Hi, I've got a new one for you. We supply panel-erection contractors and hire firms, and they want a battery vacuum lifter that hangs under a crane hook and places sandwich panels of 5 to 13 m on roofs and walls. Rating: 320 kg level, on either of two vacuum circuits alone; tilted, 300 kg on both and 150 kg on one. All of that with a factor of 2 at 60% vacuum. The beam has to adjust from 2 to 5 m, by hand and without tools. Roofs go up to 45 degrees, and steps of 15 are fine. Wall panels hang upright and get fitted both standing and lying. The flats between panel ribs can be as narrow as 85 mm, and ribs are up to 40 mm high.

It travels on a trailer, so closed up it must stay within 3.2 x 1 m, and 260 kg is the most our customers' small cranes can spare for it. It has to stand by itself between lifts, and a forklift must be able to carry it: tines up to 150 x 60 at 600 mm centres. Crews hang it from a 4.75 t bow shackle with a 22 mm bolt and a 31 mm jaw. It works outdoors, a full 8 hour shift on one charge, and recharges from 230 V. Losing power must not drop the panel, low vacuum must sound an alarm, and site rules want a strap round the panel as well.

EN 13155 applies, so the structure must take twice the rated load without a permanent bend, and three times without breaking. We'd build about 40 a year, and I'd like to make it for under 8,000 euros. How you make it and who supplies what is up to you.

---

**What holds the panel**

At 320 kg the panel weighs 3.14 kN, so one circuit must pull 6.3 kN at 60% vacuum. The 85 mm flats limit the pad width. A round 75 mm pad has about 2,500 mm² inside its seal and holds 0.15 kN, so one circuit would need 42 of them. A long pad of 550 x 75 has 29,400 mm² and holds 1.76 kN. Four give 7.1 kN, so there are eight pads in two circuits. Pads of 500 mm would give 6.4 kN, which is enough only while the panel is centred.

Tilted, friction does the work. At a coefficient of 0.5, eight pads hold 7.1 kN against the 2.94 kN of 300 kg on both circuits, and four hold 3.5 kN against the 1.47 kN of 150 kg on one. Each end of the beam gives every circuit one outer pad and one inner pad on opposite sides, so a failed circuit leaves the load balanced.

**Five metres of beam on a three-metre trailer**

Two arms in one shared sleeve would meet in the middle. A 1,696 mm sleeve leaves each about 850 mm, less 190 mm of overlap, so the beam stops near 3.3 m. I stack two 65 x 65 x 4 sleeves instead, and each arm uses the full length of its own. Both travel 1,500 mm, with a pin hole every 250 mm.

At full stroke the crossbar is 1.55 m outside the mouth. Twice the payload, with about 0.65 kNm from the arm's own end, makes 2 x 1.57 kN x 1.55 m + 0.65 = 5.5 kNm. A 55 x 55 x 8 arm in S355 takes that at 305 MPa. With a lying wall panel it bends sideways, across its pin holes, and reaches about 335 MPa. A 6 mm wall would reach about 370 MPa there and yield. The plastic moment of 8.5 kNm covers the 8.0 kNm of three times the load.

The arm's supports are only 190 mm apart at full stroke. Even empty they carry over 3 kN each, and sliding steel would need more than 1 kN of push. So each arm runs on four track rollers, two in the mouth collar and two in its tail. At twice the load, with the panel centred, a mouth roller sees 16.4 kN of its 16.8 kN static rating. A flat steel tie stops the arm at its last hole. Its 14 x 3 shank yields at 15 kN, so it stretches to stop a runaway arm and is then replaced.

**Tilting, and turning the beam for lying panels**

A motor or hydraulic tilt would add mass, a larger battery and cost, so the crew tilts by hand. With a 100 mm panel the load's centre lies about 220 mm below the pivot. At 45 degrees that takes 2.94 kN x 0.22 m x sin 45 = 460 Nm, or 185 N at the end of a 5 m panel. A lying panel gives only half its width as a lever, so the crew tips it with one edge on the ground.

A 12 mm index plunger locks the tilt at 225 mm radius. The worst panel moment is about 0.7 kNm, so the pin carries 3 kN, or 27 MPa in shear. The holes are at 0, 15, 30, 45 and 82 degrees.

A slewing ring could turn the beam, but it would be one more costly bought part. The saddle has a second channel at right angles instead. The lifter stands on its legs, two 12 mm pins come out, and the crane lifts the saddle off and sets it down a quarter turn round.

**An arm that is also two tanks**

Separate tanks would add weight and brackets. The two 70 x 50 x 3 uprights of the lifting arm are sealed, and each stores about 2.4 litres for one circuit. The arm leans 8 degrees at the level lock, which brings the eye from 175 to 44 mm off the beam's centre. The lug is 25 mm thick to suit the 31 mm jaw.

The pivot uses flanged bronze bushes on steel sleeves, with one bolt on each side. Nothing crosses the beam, so it can drop out for the changeover.

**Finding the flats**

Four carriers slide on the crossbars, from 138 to 348 mm off the beam's centre, and star knobs clamp them. In wall use the knob's dog point sits in a hole of the crossbar, so a row cannot creep. The holes are 20 mm apart, and each carrier has a second nut for its knob 30 mm further out, so there is a seat every 10 mm. At twice the load a single pad twists the crossbar with up to 2 x 0.785 kN x 0.295 m = 0.46 kNm. Between holes every 10 mm that would make 220 MPa of shear, and S355 yields at 205. Every 20 mm it makes 113 MPa. Each pad floats 16 mm on shoulder screws and buffers. A sponge rubber seal pushes into a groove by hand, and a rubber tread takes the panel once the seal is squeezed by 27%.

**Making forty a year**

Forty units do not pay for casting tools. The frame is welded from sawn tube, laser-cut plate and folded sheet, and held by turned pins. That asks for flat outlines, and for the saddle's pin holes and the rollers' axle seats to be finished after welding. The 320 pad backs a year are milled from aluminium bar. Only the seal needs a mould, a simple two-plate one, and the tread is cut with a steel-rule die. Beam parts are zinc-coated and the head is painted.

**Vacuum, power and hoses**

Bought parts include pumps, valves, gauges, rollers, pendant, winches and shackle. Each circuit has its own 3.5 m³/h pump, which runs between 65 and 72% vacuum. The solenoid valves are bistable, so they stay at "grip" without power. Pad switches work lamps and a horn below 60%, with a 9 V battery behind them. Release takes three buttons pressed together.

The main hoses keep their spare length in coils round the beam's ends, for the 1.5 m strokes. Quick couplings free the pads.

**Assembly and service**

The centre beam goes on its legs first. Then come the arms with their ties and rollers, crossbars, pads and winch trays, then the saddle, the head and the finished cabinet. The tanks are leak-tested before the head is closed. Seals change by hand, and the battery comes out through the door. An arm comes out once its hoses are off, its pin is drawn and its tie screw is undone.

**Check against the brief**

- 320 kg level on one circuit: met by calculation for a centred panel, 7.1 kN against 3.14 kN, a factor of 2.25. On the closed beam, a panel picked up 100 mm off centre lowers it at the heavier end: 2 x 1.76 kN against 1.74 kN is 2.0 there, with nothing to spare, so crews must centre the panel. Pads of 500 mm would give about 1.8. Across the beam, 15 mm does the same harm when the rows are at their closest, 276 mm apart. So the rows must be set as wide as the flats allow, and the grip tested off centre both ways.
- 300 and 150 kg tilted: to be tested. At a friction of 0.5 the factor is 2.40 on a plumb panel. On one that hangs 18 degrees off plumb, its weight also pulls it off the pads, and the factor is 0.5 x 14.1 / (2.94 x (cos 18 + 0.5 x sin 18)) = 2.17. Pads of 500 mm would give 1.97 there. Wet or dusty panels may give less. A factor of 2 needs a friction of 2 x 2.94 x cos 18 / (14.1 - 2 x 2.94 x sin 18) = 0.46, so the treads have drain slots every 25 mm, cut by the same die. The pads need more area if wet tests fall short.
- Twice and three times the load: the arms meet it by calculation, with little to spare at 335 of 355 MPa. On one circuit a single pad pulls up to 225 mm beyond its rail's bolts, with the rail slid out by its 15 mm. At twice the load that bends the rail to about 330 MPa, so the rails are S355 too, as S235 would yield. That is for a centred panel: 100 mm off on the closed beam it is 330 x (1 + 100 / 915) = 366 MPa, which yields, so the rails need a stronger section. At full stroke the same error puts about 17.0 kN on a mouth roller, over its rating, so those must be larger. The whole lifter is to be proof-loaded to 640 kg. At three times the load a mouth roller sees about 24 kN, over its static rating, so that case needs a test of its own.
- Beam 2 to 5 m: met, with the arm ends 1.0 m from the middle when closed and 2.5 m at full stroke, on pins drawn by hand. Sliding by hand at about 100 N is to be tested.
- Panels to 13 m: to be tested. They overhang the pads by 3.5 m at each end.
- Roof pitches to 45 degrees: missed while hanging. The lock goes to 45 degrees, but the lifter leans back under its single eye, so a panel hangs some 5 to 10 degrees flatter until its lower end lands. The lock holes must move on by that lean, worked out for each pitch.
- Wall panels upright: missed while hanging. The single eye is 345 mm behind the pad faces, so a panel hangs up to 18 degrees off plumb and comes upright when its foot lands. Lying panels need a removable second eye, over the common centre of gravity of lifter and panel, with a row of holes because that centre shifts with the panel's weight. The shackle must move there before the pick-up, and how the lifter then lands on a flat panel is to be tested. With standing ones the beam is in its way: would the buyer accept that lean?
- Standing and lying panels: missed, as no part guides the crane-assisted changeover. Lead-in plates must steer the saddle, not hands. Off the beam, head and saddle have their centre of gravity about 100 mm to the cabinet's side of the eye and 500 mm below it, so they hang some 11 degrees askew and may jam. A second hole in the lifting lug, for this lift only, must level them. The hole's exact place, and plates that clear the hoses, have to be worked out.
- 85 mm flats and 40 mm ribs: met, with 75 mm pads and 51 mm under the rails' nut bars. For wall panels the rows have seats every 85 - 75 = 10 mm, as wider steps may not fall on narrow flats.
- 3.2 x 1 m closed: met, 2.94 x 0.83 m.
- 260 kg: estimated at 200 to 230 kg. To be weighed.
- Forklift and shackle: met, with pockets 174 x 74 inside at 600 mm centres for the 150 x 60 tines, and a 23 mm hole in the 25 mm lug for the 22 mm bolt and 31 mm jaw. On the near side two main hoses sag across one pocket. The crew lays them in a cradle on top of it before the forklift comes, which keeps hands from the tines.
- Standing alone: met at the level lock, on feet 510 mm long and 1,320 mm apart, with the head wholly between them. With the beam turned for lying panels the head reaches out past the feet, so that stance is to be tested. The pad rows must be set 330 mm out before the legs fold.
- 8 hours: to be tested. 40 Ah allows 5 A on average, and both pumps draw 12 A, so they may run about 40% of the time.
- 230 V charging, holding without power, alarm and straps: provided, to be tested.
- Outdoors: not shown. The steel is coated and the cabinet's door has a gasket, but the cabinet needs a spray test.
- 8,000 euros: not costed. Parts and labour must be priced before release. The hand-set axes, the lift-off saddle, the tank uprights and the lack of casting tools all serve it.

**Changes due before release**

The model that follows doesn't yet have the stronger rails, the larger rollers, the moved lock holes, the second eye, or the lead-in plates and levelling hole for the changeover. All of them hold up its release, and so does the buyer's answer on standing panels.

design.py (build123d, millimetres) builds the pieces and their assembly, and ends with product, the parts list, where each made piece names the folder of its shop programs. Its other words: bodies: what moves as one, the first standing still; joins: how the copies of a body hold; joints: a tree, each at 0 in the pose drawn; stops: copies that meet at the end of a range; couples: gears, screws, belts and cables; cables: drawn only; order: each copy with the way it comes from, and how far; show: about six seconds of the product at work; stands: false if it is held, hung or bolted down; mounted: what a wall, door or bench holds; carries: the load of its use; yearly: how many are made in a year; spec: the ratings, loads, sizes and flows of such a product; drives: what moves each axis; tools: tool points with their payload. Part 1 of 4:

FILE: design.py
"""Crane-hung vacuum lifter for sandwich panels: 320 kg, two circuits, eight pads, beam of 2 to 5 m."""
from math import acos, atan2, cos, degrees, pi, radians, sin, tan

from build123d import *


X, Y, Z = Vector(1, 0, 0), Vector(0, 1, 0), Vector(0, 0, 1)
CUT = Mode.SUBTRACT
SIDES = (-1, 1)  # near, far

# Threads: major diameter, pitch, tapping drill
M4, M5, M6, M8, M10, M20 = (4, 0.7, 3.3), (5, 0.8, 4.2), (6, 1, 5), (8, 1.25, 6.8), (10, 1.5, 8.5), (20, 2.5, 17.5)
M12_FINE, M16_FINE, M20_FINE, M22_FINE = (12, 1.5, 10.5), (16, 1.5, 14.5), (20, 1.5, 18.5), (22, 1.5, 20.5)
G18, G14, G38 = (9.73, 0.907, 8.8), (13.16, 1.337, 11.8), (16.66, 1.337, 15.25)  # ISO 228 G1/8, G1/4, G3/8

# Centre beam: two stacked sleeves
BEAM_Z, SLEEVE, SLEEVE_WALL = 220, 65, 4  # telescoping tube with its inner seam scarfed; a 56 mm gauge passes after galvanising
LOW_Z, HIGH_Z, BEAM_TOP = BEAM_Z + SLEEVE / 2, BEAM_Z + 1.5 * SLEEVE, BEAM_Z + 2 * SLEEVE
MOUTH_X, REAR_X, LOCK_X = 850, -846, 810  # each sleeve ends short of the other's rollers
SLEEVE_LENGTH, SLEEVE_MID = MOUTH_X - REAR_X, (MOUTH_X + REAR_X) / 2
COLLAR_W, COLLAR_T, DOUBLER_L, DOUBLER_T = 85, 25, 60, 6  # at full stroke and load the mouth bears 18 kN and the arm's tail 16 kN
POCKET_X, POCKET_W, POCKET_H, POCKET_WALL, POCKET_LENGTH = 300, 180, 80, 3, 345
HOOK_X, HOOK_W, HOOK_T, HOOK_RISE, HOOK_LAP = 495, 22, 3, 48, 22
CRADLE_X, CRADLE_Y, CRADLE_W, CRADLE_H = -226, -145, 50, 26  # holds the near side's main hoses clear of the fork pocket
PIN_D, PIN_HOLE, PIN_HEAD, PIN_TIP, LINCH_AT, LINCH_RING = 12, 12.5, 6, 11, 5, 7.4
PIN_CHAMFER, PIN_TAPER = (1, 1), (2.5, 10)  # radius lost, length; the taper draws an arm in from 3 mm off its hole
INNER_PIN_HOLE = 14  # the pin goes through by hand though the inner member lies 1 mm low
SADDLE_PIN_X, PIN_BUSH_D, PIN_BUSH_BORE = 150, 20, 13
SADDLE_PIN_Z = BEAM_Z - PIN_BUSH_D / 2

# Folding legs
LEG_X, LEG_Z, LEG_W, LEG_T, LEG_TOP, LEG_FOLD = 660, 255, 50, 10, 95, 71.9
LEG_PLATE_T, LEG_LOCK_R, LEG_SLEEVE_D, LEG_PLAY, LEG_WASHER_T = 12, 76, 16, 0.5, 2.5
LEG_Y = SLEEVE / 2 + LEG_PLATE_T + LEG_PLAY
LEG_STOP = (-LEG_W / 2 - 5, 55)
FOOT_W, FOOT_LENGTH, FOOT_T, GUSSET = 90, 510, 4, 75

# Saddle and sector
PIVOT_Z, CHEEK_T, CHEEK_X, CHEEK_BOTTOM, CHEEK_TOP = 215, 10, 170, 190, 375
CHANNEL = SLEEVE + 2
CHEEK_Y = CHANNEL / 2 + CHEEK_T
WING_X, WING_REACH, WING_T, SADDLE_TOP_T = -72, 180, 6, 6
LOCK_R, LOCK_ANGLE, SECTOR_R, HORN_R = 225, 70, 245, 268
LEAN = 8  # the arm leans over the load at the level lock
OVERRUN = 1  # past the level lock, so that the plunger finds its hole and the guard stays clear of hoses and fingers
TILT_RANGE = (-OVERRUN, 90 - LEAN)  # from the stop behind the level lock to arm parallel with the beam
TILT_LOCKS = (0, 15, 30, 45, TILT_RANGE[1])  # the last is for wall panels, which hang up to 18 degrees off plumb until their foot is landed
BOSS_D, BOSS_SPIGOT, BOSS_T, PIVOT_D, BUSH_D, BUSH_FLANGE, PIVOT_WASHER_T = 44, 32, 12, 30, 36, 2, 3.4
PIVOT_PLAY, PIVOT_ROOM, SHIM_T = 0.4, 2.5, 2  # the room on each side of a lug takes up the weldments' scatter; shims are chosen to leave 0.5
CHEEK_WINDOW = (75, 80, 100, 80)  # x, z above the pivot, width, height

# Head: u runs from the pivot toward the door, v up the uprights
LUG_Y, LUG_T, LUG_R, LUG_HEEL = 60, 12, 28, 110  # from the heel the lower edge rises clear of the saddle pin
TANK_U, TANK_DEPTH, TANK_W, TANK_WALL, TANK_FOOT, TANK_TOP, CAP_T = 180, 70, 50, 3, 12, 885, 6
LID_SUNK, LID_PLAY = 14, 0.1
TANK_BACK, TANK_FRONT = TANK_U - TANK_DEPTH / 2, TANK_U + TANK_DEPTH / 2
TANK_INNER = LUG_Y + LUG_T
TANK_Y, TANK_OUTER = TANK_INNER + TANK_W / 2, TANK_INNER + TANK_W
VALVE_PORT_V, PUMP_PORT_V, TANK_GAUGE_V, SOCKET_D, SOCKET_SPIGOT, SOCKET_H = 358, 292, 275, 28, 22, 9
STOP_BAR_D, STOP_BAR_V, EAR_R, EAR_T = 20, 185, 32, 20
TOP_T, TOP_BACK, TOP_FRONT, TOP_HALF = 5, 135, 468, 208
EYE_U, EYE_V, EYE_R, EYE_T, SHACKLE_ANGLE = 175, 930, 42, 25, 3
GUARD_U, GUARD_Y, GUARD_V, GUARD_D, GUARD_BEND, BRACE_Y = 455, 196, 145, 14, 30, -45
SHELF_U, SHELF_W, SHELF_T, TRAP_Y, TRAP_SCREW, TRAP_PORT, TRAP_DROP = 272, 46, 6, 105, 12, 22, 18
TRAP_W, TRAP_SENSE = 40, 7  # the gauge ports lie on the inlet side
BEARER_V, BEARER_W, BEARER_T, BEARER_BOLT_Y = (408, 828), 30, 5, 150
BLOCK_U, BLOCK_W, BLOCK_T, BLOCK_H, BLOCK_PORT, BLOCK_SCREW = 83, 30, 25, 60, 16, 8
BLOCK_V = LUG_R - BLOCK_H / 2
ELBOW_RISE, ELBOW_REACH, COUPLING_REACH, TAIL_REACH, SMALL_TAIL = 16, 38, 80, 30, 20
GAUGE_STEM, GAUGE_H = 13, 41  # EN 837-1 G1/4B

# Cabinet
BOX_W, BOX_H, BOX_DEPTH, BOX_T, BOX_FOOT, DOOR_DEPTH, DOOR_GAP, FRAME_W = 370, 465, 200, 1.5, 385, 15, 2, 20
DOOR_INSET, GASKET_T, GASKET_W = 2, 3, 10  # the door's edge presses the gasket by a third
BOX_U, BOX_V = TANK_FRONT + BEARER_T, BOX_FOOT + BOX_H / 2
SHELL_DEPTH = BOX_DEPTH - DOOR_DEPTH - DOOR_GAP
PANEL_HOLE, PANEL_KEY, LATCH_FLATS = 22.5, (3.2, 24.1), 20.2  # keyway of IEC 60947-5-1
INLET_AT, HORN_AT = (322, 778), (327, 537)  # u, v on the near side
LATCHES = [(-145, 761), (-145, 489)]  # y, v on the door
RED_LAMPS, GREEN_LAMPS = [(-78, 696), (-23, 696)], [(-78, 640), (-23, 640)]
METER_AT, SWITCH_AT = (20, 668), (72, 668)
HINGE_U, HINGE_D, HINGE_V, HINGE_HALF, DOOR_SWING = BOX_U + SHELL_DEPTH - 4, 10, (455, 780), 30, 66
HINGE_Y = BOX_W / 2 + HINGE_D / 2
VALVE_U, VALVE_W, VALVE_SCREW, FILTER_REACH, FILTER_AT = 305, 40, 13, 63, 40
VALVE_Y = TANK_OUTER + SOCKET_H + ELBOW_RISE

# Inside the cabinet
PLATE_OFF, PLATE_T, PLATE_W, PLATE_TOP, TRAY_V, TRAY_LIP = 12, 2.5, 320, 825, 410, 22
PLATE_U = BOX_U + PLATE_OFF
PLATE_FACE = PLATE_U + PLATE_T
PLATE_SCREWS = [(s * 140, v) for s in SIDES for v in (438, 810)]  # y, v
BATTERY_L, BATTERY_W, BATTERY_H, CLAMP_W, CLAMP_T, BATTERY_ROOM = 197, 165, 170, 40, 2.5, 2
BATTERY_TOP = TRAY_V + PLATE_T + BATTERY_H
CLAMP_SCREWS = [(s * 10, BATTERY_TOP + 20) for s in SIDES]
PUMP_Y, PUMP_V, PUMP_FEET, MOUNT_H = 108, 690, (38, 40), 10
PUMP_MOUNTS = [(s * PUMP_Y + a * PUMP_FEET[0], PUMP_V + b * PUMP_FEET[1]) for s in SIDES for a in SIDES for b in SIDES]
CHARGER_AT, CHARGER_SCREW, FUSE_AT, FUSE_SCREW = (-129, 535), 76, (130, 530), 30
BACKUP_V, BACKUP_SCREW = 804, 42
UNIT_SCREWS = [*((y, v + s * pitch) for (y, v), pitch in ((FUSE_AT, FUSE_SCREW), (CHARGER_AT, CHARGER_SCREW)) for s in SIDES), *((s * BACKUP_SCREW, BACKUP_V) for s in SIDES)]
PLATE_WINDOW = (150, 120)  # behind the battery
BOARD_W, BOARD_H, BOARD_T, BOARD_V, BOARD_OFF = 100, 150, 1.6, 705, 12
BOARD_HOLES = [(a * (BOARD_W / 2 - 5), b * (BOARD_H / 2 - 5)) for a in SIDES for b in SIDES]
PLUGS = {"supply": (0, -66), "pump A": (-41, -36), "pump B": (41, -36), "tank switch A": (-41, -2), "tank switch B": (41, -2), "pad switch A": (-41, 12), "pad switch B": (41, 12),
         "valve A": (-41, 52), "valve B": (41, 52), "door": (-18, 66), "pendant": (12.7, 67), "horn": (2, 30), "backup": (1, 15.5)}
SENSE_U, SENSE_Y, SENSE_W, SENSE_FROM, SENSE_TO = 262, 166, 30, -20, 96  # the switch blocks lie along u, about their tank port
TANK_SWITCH_X, PAD_SWITCH_X, SENSE_SCREWS_X, SENSE_SCREW_Y = 38, 76, (19, 89), 9
VALVE_GLAND, PENDANT_GLAND, VENT_AT, EARTH_AT, DOOR_EARTH_AT = (258, 118), (338, 112), (312, 0), (360, 805), (140, 745)

# Telescopic arms and what they carry; x runs outward from the middle of the beam
ARM, ARM_WALL, ARM_END, STROKE, ARM_PITCH = 55, 8, 1000, 1500, 250  # at full stroke it stays elastic under twice the rating and bears three times
ARM_BORE, TAIL_X = ARM - 2 * ARM_WALL, REAR_X + 3
# Each arm runs on a pair of track rollers under its mouth and a pair in its tail, so that 100 N slides it at full stroke
ROLLER_D, ROLLER_W, AXLE_D, AXLE_SEAT, ROLLER_PROUD, TAIL_AXLE_X = 35, 19, 15, 14.97, 0.5, 16
MOUTH_ROLLER = (MOUTH_X + COLLAR_T / 2, -(ARM + ROLLER_D) / 2)  # x, z from the arm's axis
TAIL_ROLLER = (TAIL_X + TAIL_AXLE_X, (ARM - ROLLER_D) / 2 + ROLLER_PROUD)
MOUTH_AXLE, TAIL_AXLE = COLLAR_W - 1, ARM - 1
# A flat tie lies in each arm, screwed to the other arm's collar; the tail block meets its head at the last pin hole
TIE_W, TIE_T, TIE_HEAD_W, TIE_HEAD_L, TAIL_L, TAIL_H, TAIL_FOOT, TAIL_BEVEL = 14, 3, 30, 20, 35, 45, -23, 6
TIE_EYE_W, TIE_EYE_END, TIE_SLOT = 26, 20, 20  # eye, screw and head are stronger than the shank, which stretches to stop an arm that runs away
TAIL_SLOTS = [(ARM_BORE, TAIL_ROLLER[1] - ROLLER_D / 2 - 2), (TIE_SLOT, -ARM_BORE / 2)]  # width and floor, for the rollers and for the tie
ARM_START = TAIL_X + TAIL_L
COLLAR_TOP, COLLAR_BOTTOM = SLEEVE - ARM_BORE / 2, TIE_T - SLEEVE - ARM_BORE / 2
CROSS_X, CROSS, CROSS_WALL, CROSS_LENGTH, CROSS_STOP = 915, 35, 3, 830, 400
POST_T, POST_OUT, POST_LAP, POST_FOOT = 5, 958, 15, 38
SLIDER, SLIDER_WALL, HOLDER_LENGTH, HOLDER_PIN_Y, CARRIER_LENGTH = 45, 4, 180, -60, 95
MANIFOLD_X, MANIFOLD_W, MANIFOLD_H, MANIFOLD_LENGTH, MANIFOLD_NOTCH, MANIFOLD_SCREW = 985, 30, 40, 280, 11.5, 11
MANIFOLD_Z = -ARM / 2 + MANIFOLD_NOTCH - MANIFOLD_H / 2
GAUGE_Y, OUTER_PORT_Y, GALLERY_Z, SLIDE_VALVE_LENGTH, QUICK_LENGTH = 75, 115, -4, 62, 85
SHIELD_W, SHIELD_T, SHIELD_HOLE = 76, 5, 48

# Rails and pads
RAIL_Y, RAIL_Z, RAIL_LENGTH, RAIL_W, RAIL_H, RAIL_T, SHIFT = 200, 126, 730, 95, 23, 4, 15
CARRIER_PLATE_L, CARRIER_PLATE_W, CARRIER_PLATE_T, CARRIER_BOLT_X, NUT_BAR_T = 180, 76, 8, 70, 8
RISER_Z = RAIL_Z + RAIL_T + CARRIER_PLATE_T
RISER_W, RISER_H, RISER_LENGTH = 32, 12, 68
CROSS_Z = RISER_Z + RISER_H + SLIDER / 2
DOG_D, DOG_L = 6, 3
DOG_SEATS, KNOB_STEP = range(140, 361, 20), 30  # for wall panels the knobs' dog points stand in these holes; a second nut, one step further out, gives the seats halfway between
PAD_L, PAD_W, PAD_X, PAD_TOP, PAD_H, BACK_T, BACK_EDGE = 550, 75, 280, 80, 35, 21, 2
PAD_SCREW_X, PAD_SCREW_Y, PAD_PORT_X, PAD_STUD_X, BUFFER_H, PAD_TAIL = 70, 21, -160, 215, 30, 60
RIM_W, GROOVE_W, GROOVE_DEPTH, SEAL_GRIP, TREAD_T, TREAD_BAND, TREAD_GAP, HOLLOW_W, HOLLOW_DEPTH = 2, 7, 8, 0.2, 8, 12, 8, 28, 17
PAD_STRAIGHT, GROOVE_R, SEAL_H = PAD_L - PAD_W, (PAD_W - GROOVE_W) / 2 - RIM_W, PAD_H - BACK_T + GROOVE_DEPTH
TREAD_R = GROOVE_R - GROOVE_W / 2 - 1
DRAIN_W, DRAIN_PITCH, DRAIN_REACH = 4, 25, 8  # slots from the tread's inner edge, which leave its outer edge whole
HOLLOWS = [(-PAD_STRAIGHT / 2, PAD_PORT_X - HOLLOW_W), (PAD_PORT_X + HOLLOW_W, PAD_STRAIGHT / 2)]  # the centres of their round ends
SHOULDER, SHOULDER_THREAD = RAIL_Z + RAIL_T - PAD_TOP, 13
FLOAT = RAIL_Z - PAD_TOP - BUFFER_H

# Strap winches
STUB, STUB_WALL, STUB_START, REEL_PIN_X, REEL_STEP = 35, 4, 822, 920, 80
REEL_X, REEL_W, REEL_T, REEL_H, REEL_FROM, REEL_TO, REEL_EYE_Z = 1082, 110, 3, 55, -45, 165, 54
DRUM_Y, DRUM_Z, MODULE, DRUM_TEETH, PINION_TEETH, CRANK_R = 96, 90, 2, 58, 12, 125
PINION_Y = DRUM_Y - MODULE * (DRUM_TEETH + PINION_TEETH) / 2
WINCH_BOLTS_Y, CRANK_ANGLES, ROLL_R = (32, 100), (-30, 48), 55
GUIDE_D, GUIDE_LENGTH, GUIDE_Z, GATE_Y = 12, 74, -12, 127  # the 50 mm webbing turns over round bars only, and its hook passes the gate in the tray
GUIDES = [(REEL_FROM + GUIDE_D / 2, GUIDE_Z), (GATE_Y + GUIDE_D / 2, (STUB + REEL_T) / 2), (REEL_TO - GUIDE_D / 2, GUIDE_Z)]  # y, z
PENDANT_X, PENDANT_W, PENDANT_L, PENDANT_H, BUTTON_PITCH = 745, 76, 260, 58, 32


# ---- Features that many pieces share

def polar(r, angle):
    return r * cos(radians(angle)), r * sin(radians(angle))


def place(at, z=Z, x=None):
    """A place whose z axis points along z."""
    z = Vector(z)
    return Location(Plane(origin=at, z_dir=z, x_dir=x or (X if abs(z.X) < 0.9 else Y)))


def rod(d, start, end, mode=Mode.ADD):
    way = Vector(end) - Vector(start)
    with Locations(place(start, way.normalized())):
        Cylinder(d / 2, way.length, align=(Align.CENTER, Align.CENTER, Align.MIN), mode=mode)


def disc(d, z0, z1, mode=Mode.ADD):
    rod(d, (0, 0, z0), (0, 0, z1), mode)


def block(low, high, mode=Mode.ADD):
    with Locations(low):
        Box(*(b - a for a, b in zip(low, high)), align=Align.MIN, mode=mode)


def hexagon(flats, z0, z1, mode=Mode.ADD, at=Location()):
    with BuildSketch(Plane(at).offset(z0)) as outline:
        RegularPolygon(flats / 2, 6, major_radius=False)
    extrude(outline.sketch, z1 - z0, mode=mode)


def turned(profile, mode=Mode.ADD, at=Location()):
    """Revolves the points (radius, z) about z."""
    with BuildSketch(Plane(at * Location(Plane.XZ))) as outline:
        Polygon(*profile, align=None)
    revolve(outline.sketch, Axis(at.position, Plane(at).z_dir), mode=mode)


def rounded(points, radius, mode=Mode.ADD):
    """A polygon with round corners."""
    with BuildSketch() as outline:
        Polygon(*points, align=None)
        fillet(outline.vertices(), radius)
    face = outline.sketch.face()
    add(face if face.normal_at().Z > 0 else -face, mode=mode)


def flatted(d, flats):
    """A circle with two flats."""
    with BuildSketch(mode=Mode.PRIVATE) as outline:
        Circle(d / 2)
        Rectangle(flats, d + 1, mode=Mode.INTERSECT)
    return outline.sketch


def circles(d, points):
    with Locations(*points):
        Circle(d / 2, mode=CUT)


def hole(at, along, d, depth):
    return {"at": list(at), "along": list(along), "d": d, "depth": depth}


def tapped(at, along, thread, length, depth=None):
    """A tapped hole; without a depth it runs through a wall of that length."""
    d, pitch, core = thread
    length = length if depth else length + 2 * pitch + 0.2
    return hole(at, along, core, depth or length + 2 * pitch) | {"tap": d, "pitch": pitch, "tap_depth": length}


def axle_seat(at, along, depth):
    return hole(at, along, AXLE_D - 0.5, depth + 2) | {"ream": AXLE_SEAT}


def drill(holes):
    """Cuts drilled holes with their 118 degree points; threads are plain at the major diameter."""
    for h in holes:
        r, depth = h.get("ream", h["d"]) / 2, h["depth"]
        mouth = [(h["tap"] / 2, 0), (h["tap"] / 2, h["tap_depth"]), (r, h["tap_depth"])] if "tap" in h else [(r, 0)]
        turned([(0, 0), *mouth, (r, depth), (0, depth + r / tan(radians(59)))], CUT, place(h["at"], h["along"]))


def box_tube(w, h, wall, plane, length):
    """Hollow section, centred on the plane; the corner radius is 1.5 walls."""
    with BuildSketch(plane) as section:
        RectangleRounded(w, h, 1.5 * wall)
        RectangleRounded(w - 2 * wall, h - 2 * wall, 0.5 * wall, mode=CUT)
    extrude(section.sketch, length / 2, both=True)


def folded(points, t, plane, length):
    """Sheet folded along the outside corners given, turning left, with an inside radius of one thickness; centred on the plane."""
    ways = [(Vector(b) - Vector(a)).normalized() for a, b in zip(points, points[1:])]
    lefts = [Vector(-w.Y, w.X) for w in ways]
    shifts = [lefts[0], *(a + b for a, b in zip(lefts, lefts[1:])), lefts[-1]]
    inner = [Vector(p) + s * t for p, s in zip(points, shifts)]
    with BuildSketch(plane) as section:
        Polygon(*points, *((p.X, p.Y) for p in reversed(inner)), align=None)
        for k, (a, b) in enumerate(zip(ways, ways[1:]), 1):
            radii = (2 * t, t) if a.cross(b).Z > 0 else (t, 2 * t)
            for corner, r in zip((Vector(points[k]), inner[k]), radii):
                fillet(section.vertices().sort_by_distance(corner)[0], r)
    extrude(section.sketch, length / 2, both=True)


def channel(w, h, t, plane, length):
    folded([(-w / 2, h), (-w / 2, 0), (w / 2, 0), (w / 2, h)], t, plane, length)


def ring_profile(outer, bore, length, edge=0.5):
    r, b = outer / 2, bore / 2
    return [(b + edge, 0), (r - edge, 0), (r, edge), (r, length - edge), (r - edge, length), (b + edge, length), (b, length - edge), (b, edge)]


def axle_profile(length):
    r, h = AXLE_D / 2, length / 2
    return [(0, -h), (r - 0.5, -h), (r, 0.5 - h), (r, h - 0.5), (r - 0.5, h), (0, h)]


def collar_profile(collar, height, spigot, length, bore):
    """A collar on z = 0 with a chamfered spigot below it."""
    c, s, b = collar / 2, spigot / 2, bore / 2
    outside = [(s - 0.5, -length), (s, 0.5 - length), (s, 0), (c, 0), (c, height - 0.5), (c - 0.5, height)]
    return outside + ([(b + 0.5, height), (b, height - 0.5), (b, 0.5 - length), (b + 0.5, -length)] if bore else [(0, height), (0, -length)])


# ---- Centre beam and legs

SLEEVE_BORE, WELL_BOTTOM = SLEEVE - 2 * SLEEVE_WALL, MOUTH_ROLLER[1] - ROLLER_D / 2 - 1.5
SLEEVE_HOLES = [hole((s * LOCK_X - SLEEVE_MID, -SLEEVE / 2, 0), Y, PIN_HOLE, SLEEVE + 2) for s in SIDES]
COLLAR_HOLES = [axle_seat((-COLLAR_W / 2, MOUTH_ROLLER[1], COLLAR_T / 2), X, COLLAR_W),
                tapped((0, COLLAR_TOP, COLLAR_T / 2), -Y, M8, COLLAR_TOP - SLEEVE_BORE / 2), tapped((0, COLLAR_BOTTOM, COLLAR_T / 2), Y, M8, WELL_BOTTOM - COLLAR_BOTTOM)]
LEG_PLATE_HOLES = [tapped((0, 0, LEG_PLATE_T), -Z, M10, LEG_PLATE_T), tapped((*LEG_STOP, LEG_PLATE_T), -Z, M6, LEG_PLATE_T),
                   *(hole((*polar(LEG_LOCK_R, 90 - a), LEG_PLATE_T), -Z, 9, LEG_PLATE_T + 2) for a in (0, LEG_FOLD))]
LEG_SIDE_HOLES = [hole((0, 0, LEG_T), -Z, LEG_SLEEVE_D + 0.25, LEG_T + 2), tapped((0, LEG_LOCK_R, LEG_T), -Z, M16_FINE, LEG_T)]


def make_sleeve():
    with BuildPart() as sleeve:
        box_tube(SLEEVE, SLEEVE, SLEEVE_WALL, Plane.YZ, SLEEVE_LENGTH)
        drill(SLEEVE_HOLES)
    return sleeve.part


def make_mouth_collar():
    with BuildPart() as collar:
        with BuildSketch():
            with Locations((0, COLLAR_BOTTOM)):
                RectangleRounded(COLLAR_W, COLLAR_TOP - COLLAR_BOTTOM, 10, align=(Align.CENTER, Align.MIN))
            RectangleRounded(SLEEVE_BORE, SLEEVE_BORE, 8, mode=CUT)
            with Locations((0, WELL_BOTTOM)):  # the rollers' well
                RectangleRounded(ARM_BORE, -WELL_BOTTOM, 2, align=(Align.CENTER, Align.MIN), mode=CUT)
        extrude(amount=COLLAR_T)
        drill(COLLAR_HOLES)
    return collar.part


def axle(length):
    with BuildPart() as part:
        turned(axle_profile(length))
    return part.part


def make_mouth_axle():
    return axle(MOUTH_AXLE)


def make_tail_axle():
    return axle(TAIL_AXLE)


def make_stop_tie():
    screw, neck, w, eye, head = -MOUTH_ROLLER[0], ARM_START + STROKE, TIE_W / 2, TIE_EYE_W / 2, TIE_HEAD_W / 2
    half = [(screw - TIE_EYE_END, eye), (screw + eye / 2, eye), (REAR_X, w), (neck, w), (neck, head), (neck + TIE_HEAD_L / 2, head), (neck + TIE_HEAD_L, w)]
    with BuildPart() as tie:
        with BuildSketch():
            rounded(half + [(x, -y) for x, y in reversed(half)], 0.5)
            circles(9, [(screw, 0)])
        extrude(amount=TIE_T)
    return tie.part


def make_sleeve_doubler():  # over the upper arm's tail at full stroke; the upper sleeve does the same for the lower arm
    with BuildPart() as doubler:
        with BuildSketch():
            RectangleRounded(DOUBLER_L, SLEEVE, 4)
        extrude(amount=DOUBLER_T)
    return doubler.part


def make_fork_pocket():
    with BuildPart() as pocket:
        box_tube(POCKET_W, POCKET_H, POCKET_WALL, Plane.XZ, POCKET_LENGTH)
    return pocket.part


def make_pin_bush():
    with BuildPart() as bush:
        turned(ring_profile(PIN_BUSH_D, PIN_BUSH_BORE, SLEEVE))
    return bush.part


def make_hose_hook():
    with BuildPart() as hook:
        channel(SLEEVE + 2 * HOOK_T, HOOK_RISE + HOOK_LAP, HOOK_T, Plane.YZ, HOOK_W)
    return hook.part


def make_hose_cradle():
    with BuildPart() as cradle:
        channel(CRADLE_W, CRADLE_H, HOOK_T, Plane.YZ, HOOK_W)
    return cradle.part


def make_leg_plate():
    with BuildPart() as plate:
        with BuildSketch():
            rounded([(-44, -29), (92, -29), (92, 45), (45, 90), (-44, 90)], 6)
        extrude(amount=LEG_PLATE_T)
        drill(LEG_PLATE_HOLES)
    return plate.part


def make_leg_side():
    with BuildPart() as side:
        with BuildSketch() as outline:
            with Locations((0, FOOT_T - LEG_Z)):
                Rectangle(LEG_W, LEG_Z - FOOT_T + LEG_TOP, align=(Align.CENTER, Align.MIN))
            fillet(outline.vertices().group_by(Axis.Y)[-1], 6)
        extrude(amount=LEG_T)
        drill(LEG_SIDE_HOLES)
    return side.part


def make_foot():
    w, l = FOOT_W / 2, FOOT_LENGTH / 2
    half = [(w, l - 60), (w / 2, l), (-w / 2, l), (-w, l - 60)]
    with BuildPart() as foot:
        with BuildSketch():
            rounded(half + [(-x, -y) for x, y in half], 8)
            circles(13, [(0, s * (l - 30)) for s in SIDES])
        extrude(amount=FOOT_T)
    return foot.part


def make_gusset():
    with BuildPart() as gusset:
        with BuildSketch():
            Polygon((8, 0), (GUSSET, 0), (GUSSET, 6), (6, GUSSET), (0, GUSSET), (0, 8), align=None)
        extrude(amount=FOOT_T)
    return gusset.part


LEG_SLEEVE_BORE = 10.5
LEG_SLEEVE_PROFILE = ring_profile(LEG_SLEEVE_D, LEG_SLEEVE_BORE, LEG_T + 2 * LEG_PLAY, 0.3)


def make_leg_sleeve():
    with BuildPart() as sleeve:
        turned(LEG_SLEEVE_PROFILE)
    return sleeve.part


def pin_profile(grip, lead=PIN_CHAMFER):
    r, end = PIN_D / 2, grip + PIN_TIP
    return [(0, -end), (r - lead[0], -end), (r, lead[1] - end), (r, 0), (10, 0), (10, PIN_HEAD - 1), (9, PIN_HEAD), (0, PIN_HEAD)]


def pin_holes(grip):
    return [hole((0, PIN_D / 2, -grip - LINCH_AT), -Y, 4.7, PIN_D + 2)]


def lock_pin(grip, lead=PIN_CHAMFER):
    with BuildPart() as pin:
        turned(pin_profile(grip, lead))
        drill(pin_holes(grip))
    return pin.part


def make_arm_pin():
    return lock_pin(SLEEVE, PIN_TAPER)


def make_saddle_pin():
    return lock_pin(2 * CHEEK_Y)


def make_crossbar_pin():
    return lock_pin(SLIDER)


# ---- Saddle; its plates are drawn about the tilt pivot

STOP_BAR_ANGLE = LEAN + degrees(atan2(STOP_BAR_V, TANK_U))
SADDLE_PINS = [(s * SADDLE_PIN_X, SADDLE_PIN_Z - PIVOT_Z) for s in SIDES]
CHEEK_HOLES = [hole((*p, CHEEK_T), -Z, PIN_HOLE, CHEEK_T + 2) for p in SADDLE_PINS]
SECTOR_HOLES = CHEEK_HOLES + [hole((*polar(LOCK_R, LOCK_ANGLE + a), CHEEK_T), -Z, 13, CHEEK_T + 2) for a in TILT_LOCKS]
WING_HOLES = [hole((SADDLE_PIN_X, SADDLE_PIN_Z - PIVOT_Z, WING_T), -Z, PIN_HOLE, WING_T + 2)]
BOSS_HOLES = [tapped((0, 0, BOSS_T), -Z, M20, BOSS_T + CHEEK_T)]


def cheek_cutouts():
    """The seat of the pivot boss, and the gate that takes the beam in wall mode."""
    circles(BOSS_SPIGOT + 0.3, [(0, 0)])
    left, right, top, bottom = WING_X - CHANNEL / 2, WING_X + CHANNEL / 2, BEAM_TOP - PIVOT_Z, CHEEK_BOTTOM - PIVOT_Z
    rounded([(left, bottom - 20), (right, bottom - 20), (right, top), (left, top)], 4, CUT)


def horn(tilt, way):
    """The horn that the stop bar meets at that tilt."""
    angle = STOP_BAR_ANGLE + tilt
    face = way * STOP_BAR_D / 2
    with Locations(Rot(0, 0, angle)):
        rounded([(SECTOR_R - 25, face), (HORN_R, face), (HORN_R, face + way * 12), (SECTOR_R - 25, face + way * 60)], 2)


def make_sector():
    bottom, shoulder = CHEEK_BOTTOM - PIVOT_Z, 85
    half = [(CHEEK_X, bottom), (CHEEK_X, shoulder - 25), (SECTOR_R + 20, shoulder + 25), (SECTOR_R + 20, SECTOR_R + 20)]
    with BuildPart() as sector:
        with BuildSketch():
            rounded(half + [(-x, y) for x, y in reversed(half)], 12)
            Circle(SECTOR_R, mode=Mode.INTERSECT)
            horn(TILT_RANGE[1], 1)
            horn(TILT_RANGE[0], -1)
            cheek_cutouts()
        extrude(amount=CHEEK_T)
        drill(SECTOR_HOLES)
    return sector.part


def make_cheek():
    bottom, top = CHEEK_BOTTOM - PIVOT_Z, CHEEK_TOP - PIVOT_Z
    with BuildPart() as cheek:
        with BuildSketch():
            rounded([(-CHEEK_X, bottom), (CHEEK_X, bottom), (CHEEK_X, top), (-CHEEK_X, top)], 12)
            cheek_cutouts()
            with Locations(CHEEK_WINDOW[:2]):
                RectangleRounded(*CHEEK_WINDOW[2:], 25, mode=CUT)
        extrude(amount=CHEEK_T)
        drill(CHEEK_HOLES)
    return cheek.part


def make_wing():
    bottom, top = CHEEK_BOTTOM - PIVOT_Z, BEAM_TOP - PIVOT_Z
    with BuildPart() as wing:
        with BuildSketch():
            Polygon((CHEEK_Y, bottom), (WING_REACH - 20, bottom), (WING_REACH, bottom + 45), (WING_REACH, top), (CHEEK_Y, top), align=None)
        extrude(amount=WING_T)
        drill(WING_HOLES)
    return wing.part


def make_wing_top():
    with BuildPart() as top:
        with BuildSketch():
            Rectangle(CHANNEL + 2 * WING_T, WING_REACH - CHEEK_Y)
        extrude(amount=SADDLE_TOP_T)
    return top.part


def make_saddle_top():
    with BuildPart() as top:
        with BuildSketch():
            Rectangle(2 * CHEEK_X, CHANNEL)
        extrude(amount=SADDLE_TOP_T)
    return top.part


BOSS_PROFILE = collar_profile(BOSS_D, BOSS_T, BOSS_SPIGOT, CHEEK_T, 0)
PIVOT_SLEEVE_LENGTH = LUG_Y + LUG_T + PIVOT_ROOM - CHEEK_Y - BOSS_T
PIVOT_SLEEVE_PROFILE = ring_profile(PIVOT_D - PIVOT_PLAY, 20.5, PIVOT_SLEEVE_LENGTH, 0.3)
BUSH_PROFILE = collar_profile(BOSS_D, BUSH_FLANGE, BUSH_D + 0.08, LUG_T, PIVOT_D)


def make_pivot_boss():
    with BuildPart() as boss:
        turned(BOSS_PROFILE)
        drill(BOSS_HOLES)
    return boss.part


def make_pivot_sleeve():  # its bolt is tightened to 250 Nm, which puts 210 MPa on its ends
    with BuildPart() as sleeve:
        turned(PIVOT_SLEEVE_PROFILE)
    return sleeve.part


def make_pivot_bush():
    with BuildPart() as bush:
        turned(BUSH_PROFILE)
    return bush.part


# ---- Head: each upright is the vacuum tank of one circuit

TANK_LENGTH, TANK_MID = TANK_TOP - TANK_FOOT, (TANK_TOP + TANK_FOOT) / 2
LOCK_U, LOCK_V = polar(LOCK_R, LOCK_ANGLE - LEAN)
LUG_HOLES = [tapped((BLOCK_U + s * BLOCK_SCREW, BLOCK_V, LUG_T), -Z, M5, LUG_T) for s in SIDES]
EAR_HOLES = [tapped((0, 0, EAR_T), -Z, M20_FINE, EAR_T)]
LIFTING_LUG_HOLES = [hole((0, 0, EYE_T), -Z, 23, EYE_T + 2)]  # for the 22 mm bolt of a 4.75 t shackle
CAP_HOLES = [tapped((0, 0, CAP_T), -Z, G18, CAP_T)]
SOCKET_HOLES, GAUGE_SOCKET_HOLES = ([tapped((0, 0, SOCKET_H), -Z, size, SOCKET_H + TANK_WALL + 1)] for size in (G38, G14))
SOCKET_PROFILE = collar_profile(SOCKET_D, SOCKET_H, SOCKET_SPIGOT, TANK_WALL + 1, 0)
HEAD_TUBE_HOLES = [hole((0, 0, -TANK_W / 2), Z, 6, TANK_WALL + 2)]  # vent
BEARER_HOLES = [hole((0, s * BEARER_BOLT_Y, BEARER_T / 2), -Z, 9, BEARER_T + 2) for s in SIDES]
BEARER_LENGTH = 2 * BEARER_BOLT_Y + BEARER_W
BRACE_LENGTH = GUARD_U - GUARD_D / 2 - SHELF_U - SHELF_W / 2
HOSE_BLOCK_HOLES = [*(tapped((-BLOCK_W / 2, 0, s * BLOCK_PORT), X, G38, BLOCK_W) for s in SIDES),
                    *(hole((s * BLOCK_SCREW, -BLOCK_T / 2, 0), Y, 5.5, BLOCK_T + 2) for s in SIDES)]


def upright_holes(side):
    ports = [hole((0, side * TANK_W / 2, v - TANK_MID), -side * Y, SOCKET_SPIGOT + 0.25, TANK_WALL + 2) for v in (VALVE_PORT_V, PUMP_PORT_V)]
    vent = hole((0, -side * TANK_W / 2, (TANK_LENGTH - LID_SUNK) / 2), side * Y, 4, TANK_WALL + 2)  # from the pocket over the lid into the head tube
    return ports + [hole((TANK_DEPTH / 2, 0, TANK_GAUGE_V - TANK_MID), -X, SOCKET_SPIGOT + 0.25, TANK_WALL + 2), vent]


def upright(side):
    with BuildPart() as tube:
        box_tube(TANK_DEPTH, TANK_W, TANK_WALL, Plane.XY, TANK_LENGTH)
        drill(upright_holes(side))
    return tube.part


def make_near_upright():
    return upright(-1)


def make_far_upright():
    return upright(1)


def make_tank_cap():
    with BuildPart() as cap:
        with BuildSketch():
            RectangleRounded(TANK_DEPTH - 2, TANK_W - 2, 3.5)
        extrude(amount=CAP_T)
        drill(CAP_HOLES)
    return cap.part


def make_tank_lid():  # welded all round inside its upright and leak-tested before the head tube goes in
    inset = 2 * (TANK_WALL + LID_PLAY)
    with BuildPart() as lid:
        with BuildSketch():
            RectangleRounded(TANK_DEPTH - inset, TANK_W - inset, TANK_WALL / 2)
        extrude(amount=CAP_T)
    return lid.part


def weld_socket(holes):
    with BuildPart() as socket:
        turned(SOCKET_PROFILE)
        drill(holes)
    return socket.part


def make_tank_socket():
    return weld_socket(SOCKET_HOLES)


def make_gauge_socket():
    return weld_socket(GAUGE_SOCKET_HOLES)


def make_head_tube():
    with BuildPart() as tube:
        box_tube(TANK_DEPTH, TANK_W, TANK_WALL, Plane.XZ, 2 * TANK_INNER)
        drill(HEAD_TUBE_HOLES)
    return tube.part


def make_stop_bar():
    with BuildPart() as bar:
        disc(STOP_BAR_D, -TANK_INNER, TANK_INNER)
    return bar.part


def make_pivot_lug():
    with BuildPart() as lug:
        with BuildSketch():
            Circle(LUG_R)
            Polygon((0, -LUG_R), (LUG_HEEL, -LUG_R), (TANK_FRONT - 8, TANK_FOOT), (TANK_FRONT - 8, 95), (TANK_BACK + 8, 95), (TANK_BACK + 8, LUG_R + 10),
                    (TANK_BACK - 2, LUG_R), (0, LUG_R), align=None)
            circles(BUSH_D, [(0, 0)])
        extrude(amount=LUG_T)
        drill(LUG_HOLES)
    return lug.part


def make_lock_ear():
    root = TANK_U - STOP_BAR_D / 2 - 8 - LOCK_U
    with BuildPart() as ear:
        with BuildSketch():
            Circle(EAR_R)
            Polygon((0, EAR_R), polar(EAR_R, -120), (root, -68), (root, EAR_R), align=None)
        extrude(amount=EAR_T)
        drill(EAR_HOLES)
    return ear.part


def make_top_plate():
    half = [(TOP_BACK, TANK_OUTER + 6), (TANK_FRONT, TOP_HALF), (TOP_FRONT, TOP_HALF)]
    with BuildPart() as plate:
        with BuildSketch():
            rounded(half + [(u, -y) for u, y in reversed(half)], 5)
        extrude(amount=TOP_T)
    return plate.part


def make_lifting_lug():
    foot = TANK_TOP + TOP_T - EYE_V
    with BuildPart() as lug:
        with BuildSketch():
            Circle(EYE_R)
            Polygon(polar(EYE_R, 180), (TOP_BACK + 6 - EYE_U, foot), (EYE_R + 14, foot), polar(EYE_R, 18), align=None)
            with Locations((0, foot)):
                Rectangle(2 * EYE_R, EYE_R, align=(Align.CENTER, Align.MAX), mode=CUT)
        extrude(amount=EYE_T)
        drill(LIFTING_LUG_HOLES)
    return lug.part


def make_cabinet_bearer():
    with BuildPart() as bearer:
        Box(BEARER_W, BEARER_LENGTH, BEARER_T)
        drill(BEARER_HOLES)
    return bearer.part


def make_guard():
    high = TANK_TOP - GUARD_V
    with BuildPart() as guard:
        with BuildLine() as path:
            FilletPolyline((-GUARD_Y, high), (-GUARD_Y, 0), (GUARD_Y, 0), (GUARD_Y, high), radius=GUARD_BEND)
        with BuildSketch(Plane((-GUARD_Y, high, 0), z_dir=Y)):
            Circle(GUARD_D / 2)
        sweep(path=path.line)
    return guard.part


def make_guard_brace():
    with BuildPart() as brace:
        disc(GUARD_D, 0, BRACE_LENGTH)
    return brace.part


def make_trap_shelf():
    back, front, root, end = -SHELF_W / 2, SHELF_W / 2, TANK_FRONT - SHELF_U, TRAP_Y + TRAP_PORT
    half = [(back, TANK_INNER + 8), (root, TANK_INNER + 8), (root, TANK_OUTER - 8), (back, end), (front, end)]
    with BuildPart() as shelf:
        with BuildSketch():
            rounded(half + [(u, -y) for u, y in reversed(half)], 3)
            circles(5.5, [(0, s * TRAP_Y + k * TRAP_SCREW) for s in SIDES for k in SIDES])
        extrude(amount=SHELF_T)
    return shelf.part


def make_hose_block():
    with BuildPart() as body:
        Box(BLOCK_W, BLOCK_T, BLOCK_H)
        drill(HOSE_BLOCK_HOLES)
    return body.part


# ---- Cabinet; sheets parallel to the door are drawn with x across and y up

def on_door(points):
    return [(y, v - BOX_V) for y, v in points]


MOUNT_NUTS = [(s * BEARER_BOLT_Y, v) for v in BEARER_V for s in SIDES]
DOOR_CONTROLS = RED_LAMPS + GREEN_LAMPS + [METER_AT, SWITCH_AT]
DOOR_DEVICES = LATCHES + DOOR_CONTROLS
INNER_W, INNER_H = BOX_W - 2 * BOX_T, BOX_H - 2 * BOX_T
SHELL_HOLES = [*(hole((*p, 0), Z, 8.7, BOX_T + 1) for p in on_door(PLATE_SCREWS)), hole((BOX_W / 2, EARTH_AT[1] - BOX_V, EARTH_AT[0] - BOX_U), -X, 5, BOX_T + 1)]
DOOR_HOLES = [hole((-y, v, 0), Z, 5, BOX_T + 1) for y, v in on_door([DOOR_EARTH_AT])]
PLATE_HOLES = [*(hole((*p, 0), Z, d, PLATE_T + 1) for d, points in ((6.4, PUMP_MOUNTS + CLAMP_SCREWS), (5.4, UNIT_SCREWS)) for p in on_door(points)),  # for clinch nuts
               *(hole((x, y + BOARD_V - BOX_V, 0), Z, 4.2, PLATE_T + 1) for x, y in BOARD_HOLES)]
SENSE_HOLES = [  # one gallery joins tank, non-return valve and tank switch, the other the pads' sensing hose and pad switch
    hole((0, 0, 0), Z, 8.8, SENSE_W + 2), hole((SENSE_FROM, 0, SENSE_W / 2), X, 5, TANK_SWITCH_X - SENSE_FROM), hole((TANK_SWITCH_X, 0, SENSE_W), -Z, 6, SENSE_W / 2 + 2),
    tapped((0, 0, 0), Z, G38, 9.5, 11.6), tapped((0, 0, SENSE_W), -Z, G14, 9.5, 11.6), tapped((SENSE_FROM, 0, SENSE_W / 2), X, G18, 8, 10),
    tapped((TANK_SWITCH_X, 0, SENSE_W), -Z, G18, 8, 10), tapped((PAD_SWITCH_X, 0, SENSE_W), -Z, G18, SENSE_W),
    *(tapped((x, s * SENSE_SCREW_Y, 0), Z, M4, 8, 10) for x in SENSE_SCREWS_X for s in SIDES)]  # either hand takes the screws at the cabinet's wall
SENSE_SCREWS = [(SENSE_U + x, s * (SENSE_Y + SENSE_SCREW_Y)) for s in SIDES for x in SENSE_SCREWS_X]


def keyed_holes(places):
    """Holes for 22 mm devices in a sheet that lies below each place, with the keyway toward +y."""
    w, reach = PANEL_KEY
    for at in places:
        with BuildSketch(Plane(at)) as outline:
            Circle(PANEL_HOLE / 2)
            Rectangle(w, reach - PANEL_HOLE / 2, align=(Align.CENTER, Align.MIN))
        extrude(outline.sketch, -BOX_T, mode=CUT)


def make_cabinet_shell():
    with BuildPart() as shell:
        channel(BOX_W, SHELL_DEPTH, BOX_T, Plane.XZ, BOX_H)
        for y, v in on_door(MOUNT_NUTS):
            rod(10.5, (y, v, 0), (y, v, BOX_T), CUT)  # pilot hole of DIN 929 M8
        keyed_holes(place((-BOX_W / 2, v - BOX_V, u - BOX_U), -X, Z) for u, v in (INLET_AT, HORN_AT))
        drill(SHELL_HOLES)
    return shell.part


def cabinet_end():
    """The outline of roof and floor, with x measured from the cabinet's back."""
    with BuildSketch() as outline:
        with Locations((BOX_T, 0)):
            Rectangle(SHELL_DEPTH - BOX_T, INNER_W, align=(Align.MIN, Align.CENTER))
        fillet(outline.vertices().group_by(Axis.X)[0], BOX_T)
    add(outline.sketch)


def make_cabinet_roof():
    with BuildPart() as roof:
        with BuildSketch():
            cabinet_end()
        extrude(amount=BOX_T)
    return roof.part


def make_cabinet_floor():
    with BuildPart() as floor:
        with BuildSketch():
            cabinet_end()
            for d, x in ((27, 0), (19, PAD_SWITCH_X)):  # the hose tails' hexagons pass, so their seal rings bear on the switch block
                circles(d, [(SENSE_U + x - BOX_U, s * SENSE_Y) for s in SIDES])
            circles(4.5, [(u - BOX_U, y) for u, y in SENSE_SCREWS])
            circles(12.3, [(VALVE_GLAND[0] - BOX_U, s * VALVE_GLAND[1]) for s in SIDES])
            circles(16.3, [(u - BOX_U, y) for u, y in (VENT_AT, PENDANT_GLAND)])
            circles(4.5, [(VALVE_U + k * VALVE_SCREW - BOX_U, s * VALVE_Y) for s in SIDES for k in SIDES])
        extrude(amount=BOX_T)
    return floor.part


def make_cabinet_frame():
    with BuildPart() as frame:
        with BuildSketch():
            Rectangle(INNER_W, INNER_H)
            RectangleRounded(INNER_W - 2 * FRAME_W, INNER_H - 2 * FRAME_W, 4, mode=CUT)
        extrude(amount=BOX_T)
    return frame.part


def make_door():  # its four corners are welded shut and ground
    w, h = BOX_W - 2 * DOOR_INSET, BOX_H - 2 * DOOR_INSET
    with BuildPart() as door:
        channel(w, DOOR_DEPTH, BOX_T, Plane.XZ, h - 4 * BOX_T)
        channel(h, DOOR_DEPTH, BOX_T, Plane.YZ, w - 4 * BOX_T)
        keyed_holes(place((-y, v, 0), -Z, -X) for y, v in on_door(DOOR_CONTROLS))
        with BuildSketch():
            with Locations(*((-y, v) for y, v in on_door(LATCHES))):
                add(flatted(PANEL_HOLE, LATCH_FLATS))
        extrude(amount=BOX_T, mode=CUT)
        drill(DOOR_HOLES)
    return door.part


def make_door_gasket():
    with BuildPart() as gasket:
        with BuildSketch():
            Rectangle(BOX_W - 1, BOX_H - 1)
            Rectangle(BOX_W - 1 - 2 * GASKET_W, BOX_H - 1 - 2 * GASKET_W, mode=CUT)
        extrude(amount=GASKET_T)
    return gasket.part


def make_mounting_plate():
    tray, reach, inside = TRAY_V - BOX_V, PLATE_T + BATTERY_W, BATTERY_L + BATTERY_ROOM
    with BuildPart() as plate:
        with BuildSketch():
            rounded([(s * PLATE_W / 2, v - BOX_V) for s, v in ((-1, TRAY_V + 14), (1, TRAY_V + 14), (1, PLATE_TOP), (-1, PLATE_TOP))], 5)
            circles(6.6, on_door(PLATE_SCREWS))
            with Locations(*on_door([(0, BATTERY_TOP - BATTERY_H / 2)])):
                RectangleRounded(*PLATE_WINDOW, 20, mode=CUT)
        extrude(amount=PLATE_T)
        folded([(tray, reach), (tray, 0), (tray + 20, 0)], PLATE_T, Plane.YZ, inside)
        channel(inside + 4 * PLATE_T, TRAY_LIP, PLATE_T, Plane((0, tray, (reach + 30) / 2)), reach - 30)
        drill(PLATE_HOLES)
    return plate.part


def make_battery_clamp():
    reach = BATTERY_W + BATTERY_ROOM
    with BuildPart() as clamp:
        folded([(32, CLAMP_T), (CLAMP_T, CLAMP_T), (CLAMP_T, reach + CLAMP_T), (-35, reach + CLAMP_T)], CLAMP_T, Plane.YZ, CLAMP_W)
        with BuildSketch():
            with Locations(*((y, v - BATTERY_TOP) for y, v in CLAMP_SCREWS)):
                SlotCenterToCenter(2 * BATTERY_ROOM, 5.5, rotation=90)  # it is set down on the battery
        extrude(amount=CLAMP_T, mode=CUT)
    return clamp.part


def make_switch_block():
    with BuildPart() as body:
        block((SENSE_FROM, -SENSE_W / 2, 0), (SENSE_TO, SENSE_W / 2, SENSE_W))
        drill(SENSE_HOLES)
    return body.part


def make_relay_board():
    with BuildPart() as board:
        with BuildSketch():
            Rectangle(BOARD_W, BOARD_H)
            circles(3.2, BOARD_HOLES)
        extrude(amount=BOARD_T)
    return board.part


# ---- Telescopic arms

ARM_LENGTH, ARM_MID, STATIONS = ARM_END - ARM_START, (ARM_END + ARM_START) / 2, range(0, STROKE + 1, ARM_PITCH)
ARM_HOLES = [*(hole((x - ARM_MID, -ARM / 2, 0), Y, INNER_PIN_HOLE, ARM + 2) for x in (REEL_PIN_X, *(LOCK_X - s for s in STATIONS))),
             *(hole((MOUTH_X + COLLAR_T - s - ARM_MID, -ARM / 2, 0), Y, 5, 0.5) for s in STATIONS[1:]),  # a mark stands half out of the collar when the pin fits
             *(tapped((MANIFOLD_X - ARM_MID, s * MANIFOLD_SCREW, -ARM / 2), Z, M6, ARM_WALL) for s in SIDES)]
TAIL_HOLES = [axle_seat((TAIL_AXLE_X, -ARM / 2, TAIL_ROLLER[1]), Y, ARM)]
HOLDER_HOLES = [hole((-SLIDER / 2, HOLDER_PIN_Y, 0), X, PIN_HOLE, SLIDER + 2)]
CARRIER_HOLES = [hole((0, y, SLIDER / 2), -Z, 12.5, SLIDER_WALL + 2) for y in (0, KNOB_STEP)]  # pilot holes of DIN 929 M10
CROSSBAR_HOLES = [hole((-CROSS / 2, HOLDER_PIN_Y, 0), X, INNER_PIN_HOLE, CROSS + 2),
                  *(hole((0, s * y, CROSS / 2), -Z, 6.6, CROSS_WALL + 2) for y in (CROSS_STOP, *DOG_SEATS) for s in SIDES)]

MANIFOLD_HOLES = [h for s in SIDES for h in (  # one gallery for each circuit
    hole((0, s * MANIFOLD_LENGTH / 2, GALLERY_Z), -s * Y, 7, MANIFOLD_LENGTH / 2 - GAUGE_Y),
    hole((-MANIFOLD_W / 2, s * GAUGE_Y, GALLERY_Z), X, 8, MANIFOLD_W + 2),
    hole((0, s * GAUGE_Y, MANIFOLD_H / 2), -Z, 4, MANIFOLD_H / 2 - GALLERY_Z),
    hole((0, s * MANIFOLD_SCREW, -MANIFOLD_H / 2), Z, 6.6, MANIFOLD_H - MANIFOLD_NOTCH + 2),
    tapped((0, s * MANIFOLD_LENGTH / 2, GALLERY_Z), -s * Y, G18, 9, 12),
    tapped((-MANIFOLD_W / 2, s * GAUGE_Y, GALLERY_Z), X, G38, 10.5, 13),
    tapped((MANIFOLD_W / 2, s * GAUGE_Y, GALLERY_Z), -X, G14, 10.5, 13),
    tapped((MANIFOLD_W / 2, s * OUTER_PORT_Y, GALLERY_Z), -X, G14, 10.5, 15),
    tapped((0, s * GAUGE_Y, MANIFOLD_H / 2), -Z, G14, GAUGE_STEM + 1.5, GAUGE_STEM + 4))]


def make_arm():
    with BuildPart() as arm:
        box_tube(ARM, ARM, ARM_WALL, Plane.YZ, ARM_LENGTH)
        drill(ARM_HOLES)
    return arm.part


def make_tail_block():  # the fork of the tail rollers, welded on the arm's end; the side welds lie in its bevels, below the sliding faces
    top = TAIL_FOOT + TAIL_H
    with BuildPart() as tail:
        block((0, -ARM / 2, TAIL_FOOT), (TAIL_L, ARM / 2, top))
        chamfer(tail.edges().filter_by(Axis.Z).group_by(Axis.X)[-1], TAIL_BEVEL)
        for w, floor in TAIL_SLOTS:
            block((0, -w / 2, floor), (TAIL_L, w / 2, top), CUT)
        drill(TAIL_HOLES)
    return tail.part


def post(drop):
    """A side plate from the arm down to the crossbar; its inner edge stops the arm on the collar."""
    inner, outer, top = MOUTH_X + COLLAR_T - CROSS_X, POST_OUT - CROSS_X, drop + POST_LAP
    with BuildPart() as plate:
        with BuildSketch():
            rounded([(inner, top), (inner, -POST_FOOT), (outer, -POST_FOOT), (outer, top)], 4)
            with Locations((0, 0.2)):  # the holder lies on the lower edge
                RectangleRounded(SLIDER + 0.4, SLIDER + 0.4, 1.5 * SLIDER_WALL - 0.5, mode=CUT)
            circles(PIN_HOLE + 0.5, [(REEL_PIN_X - CROSS_X, drop)])
        extrude(amount=POST_T)
    return plate.part


def make_long_post():
    return post(HIGH_Z - CROSS_Z)


def make_short_post():
    return post(LOW_Z - CROSS_Z)


def make_holder():
    with BuildPart() as holder:
        box_tube(SLIDER, SLIDER, SLIDER_WALL, Plane.XZ, HOLDER_LENGTH)
        drill(HOLDER_HOLES)
    return holder.part


def make_gauge_guard():
    r = SHIELD_HOLE / 2 + 7
    with BuildPart() as guard:
        with BuildSketch():
            with Locations(*((0, s * GAUGE_Y) for s in SIDES)):
                Circle(r)
            Polygon((r, GAUGE_Y), (-r, GAUGE_Y), (-SHIELD_W / 2, ARM / 2), (-SHIELD_W / 2, -ARM / 2), (-r, -GAUGE_Y), (r, -GAUGE_Y),
                    (SHIELD_W / 2, -ARM / 2), (SHIELD_W / 2, ARM / 2), align=None)
            circles(SHIELD_HOLE, [(0, s * GAUGE_Y) for s in SIDES])
        extrude(amount=SHIELD_T)
    return guard.part


def make_manifold():
    with BuildPart() as body:
        Box(MANIFOLD_W, MANIFOLD_LENGTH, MANIFOLD_H)
        with Locations((0, 0, MANIFOLD_H / 2)):
            Box(MANIFOLD_W, ARM + 1, 2 * MANIFOLD_NOTCH, mode=CUT)
        drill(MANIFOLD_HOLES)
    return body.part


def make_crossbar():
    with BuildPart() as bar:
        box_tube(CROSS, CROSS, CROSS_WALL, Plane.XZ, CROSS_LENGTH)
        drill(CROSSBAR_HOLES)
    return bar.part


# ---- Carriers, rails and pads

CARRIER_BOLTS = [(a * CARRIER_BOLT_X, b * PAD_SCREW_Y) for a in SIDES for b in SIDES]
PAD_SCREWS = [(a * PAD_SCREW_X, b * PAD_SCREW_Y) for a in SIDES for b in SIDES]
PAD_STUDS = [(PAD_STUD_X, s * PAD_SCREW_Y) for s in SIDES]
NUT_BAR_HOLES = [tapped((0, s * PAD_SCREW_Y, NUT_BAR_T), -Z, M8, NUT_BAR_T) for s in SIDES]
PAD_HOLES = [*(tapped((*p, 0), -Z, M8, SHOULDER_THREAD + 2, 17) for p in PAD_SCREWS), *(tapped((*p, 0), -Z, M5, 10, 13) for p in PAD_STUDS),
             tapped((PAD_PORT_X, 0, 0), -Z, G14, BACK_T)]


def make_carrier_sleeve():
    with BuildPart() as sleeve:
        box_tube(SLIDER, SLIDER, SLIDER_WALL, Plane.XZ, CARRIER_LENGTH)
        drill(CARRIER_HOLES)
    return sleeve.part


def make_riser():
    with BuildPart() as riser:
        Box(RISER_W, RISER_LENGTH, RISER_H)
    return riser.part


def make_carrier_plate():
    with BuildPart() as plate:
        with BuildSketch():
            RectangleRounded(CARRIER_PLATE_L, CARRIER_PLATE_W, 4)
            circles(9, CARRIER_BOLTS)
        extrude(amount=CARRIER_PLATE_T)
    return plate.part


def make_nut_bar():
    with BuildPart() as bar:
        with BuildSketch():
            RectangleRounded(24, 2 * PAD_SCREW_Y + 24, 4)
        extrude(amount=NUT_BAR_T)
        drill(NUT_BAR_HOLES)
    return bar.part


def make_rail():
    with BuildPart() as rail:
        channel(RAIL_W, RAIL_H, RAIL_T, Plane.YZ, RAIL_LENGTH)
        with BuildSketch():
            with Locations(*CARRIER_BOLTS):
                SlotOverall(2 * SHIFT + 8, 8.6)  # the pads' lengthwise shift
            with Locations(*((s * (PAD_X + PAD_SCREW_X), k * PAD_SCREW_Y) for s in SIDES for k in SIDES)):
                Circle(5.5)
            with Locations(*((s * (PAD_X - PAD_SCREW_X), k * PAD_SCREW_Y) for s in SIDES for k in SIDES)):
                SlotCenterToCenter(3, 11)  # so that a pad can rock through its whole float
            with Locations(*((s * (PAD_X + PAD_PORT_X), 0) for s in SIDES)):
                Circle(10)
        extrude(amount=RAIL_T, mode=CUT)
    return rail.part


def band(outer, inner):
    """A ring round the pad, between two radii at its ends."""
    with BuildSketch(mode=Mode.PRIVATE) as outline:
        SlotCenterToCenter(PAD_STRAIGHT, 2 * outer)
        SlotCenterToCenter(PAD_STRAIGHT, 2 * inner, mode=CUT)
    add(outline.sketch)


def make_pad_back():
    with BuildPart() as back:
        with BuildSketch():
            SlotOverall(PAD_L, PAD_W)
        extrude(amount=-BACK_T)
        chamfer(back.edges().group_by(Axis.Z)[-1], BACK_EDGE)
        with BuildSketch(Plane.XY.offset(-BACK_T)):  # the seal's groove
            band(GROOVE_R + GROOVE_W / 2, GROOVE_R - GROOVE_W / 2)
        extrude(amount=GROOVE_DEPTH, mode=CUT)
        with BuildSketch(Plane.XY.offset(-BACK_T)):  # hollows on each side of the port
            for start, end in HOLLOWS:
                with Locations(((start + end) / 2, 0)):
                    SlotCenterToCenter(end - start, HOLLOW_W)
        extrude(amount=HOLLOW_DEPTH, mode=CUT)
        drill(PAD_HOLES)
    return back.part


def make_pad_seal():  # pushed into its groove by hand, and pulled out when worn
    with BuildPart() as seal:
        with BuildSketch():
            band(GROOVE_R + GROOVE_W / 2 + SEAL_GRIP, GROOVE_R - GROOVE_W / 2 - SEAL_GRIP)
        extrude(amount=-SEAL_H)
        fillet(seal.edges().group_by(Axis.Z)[0], 3)
    return seal.part
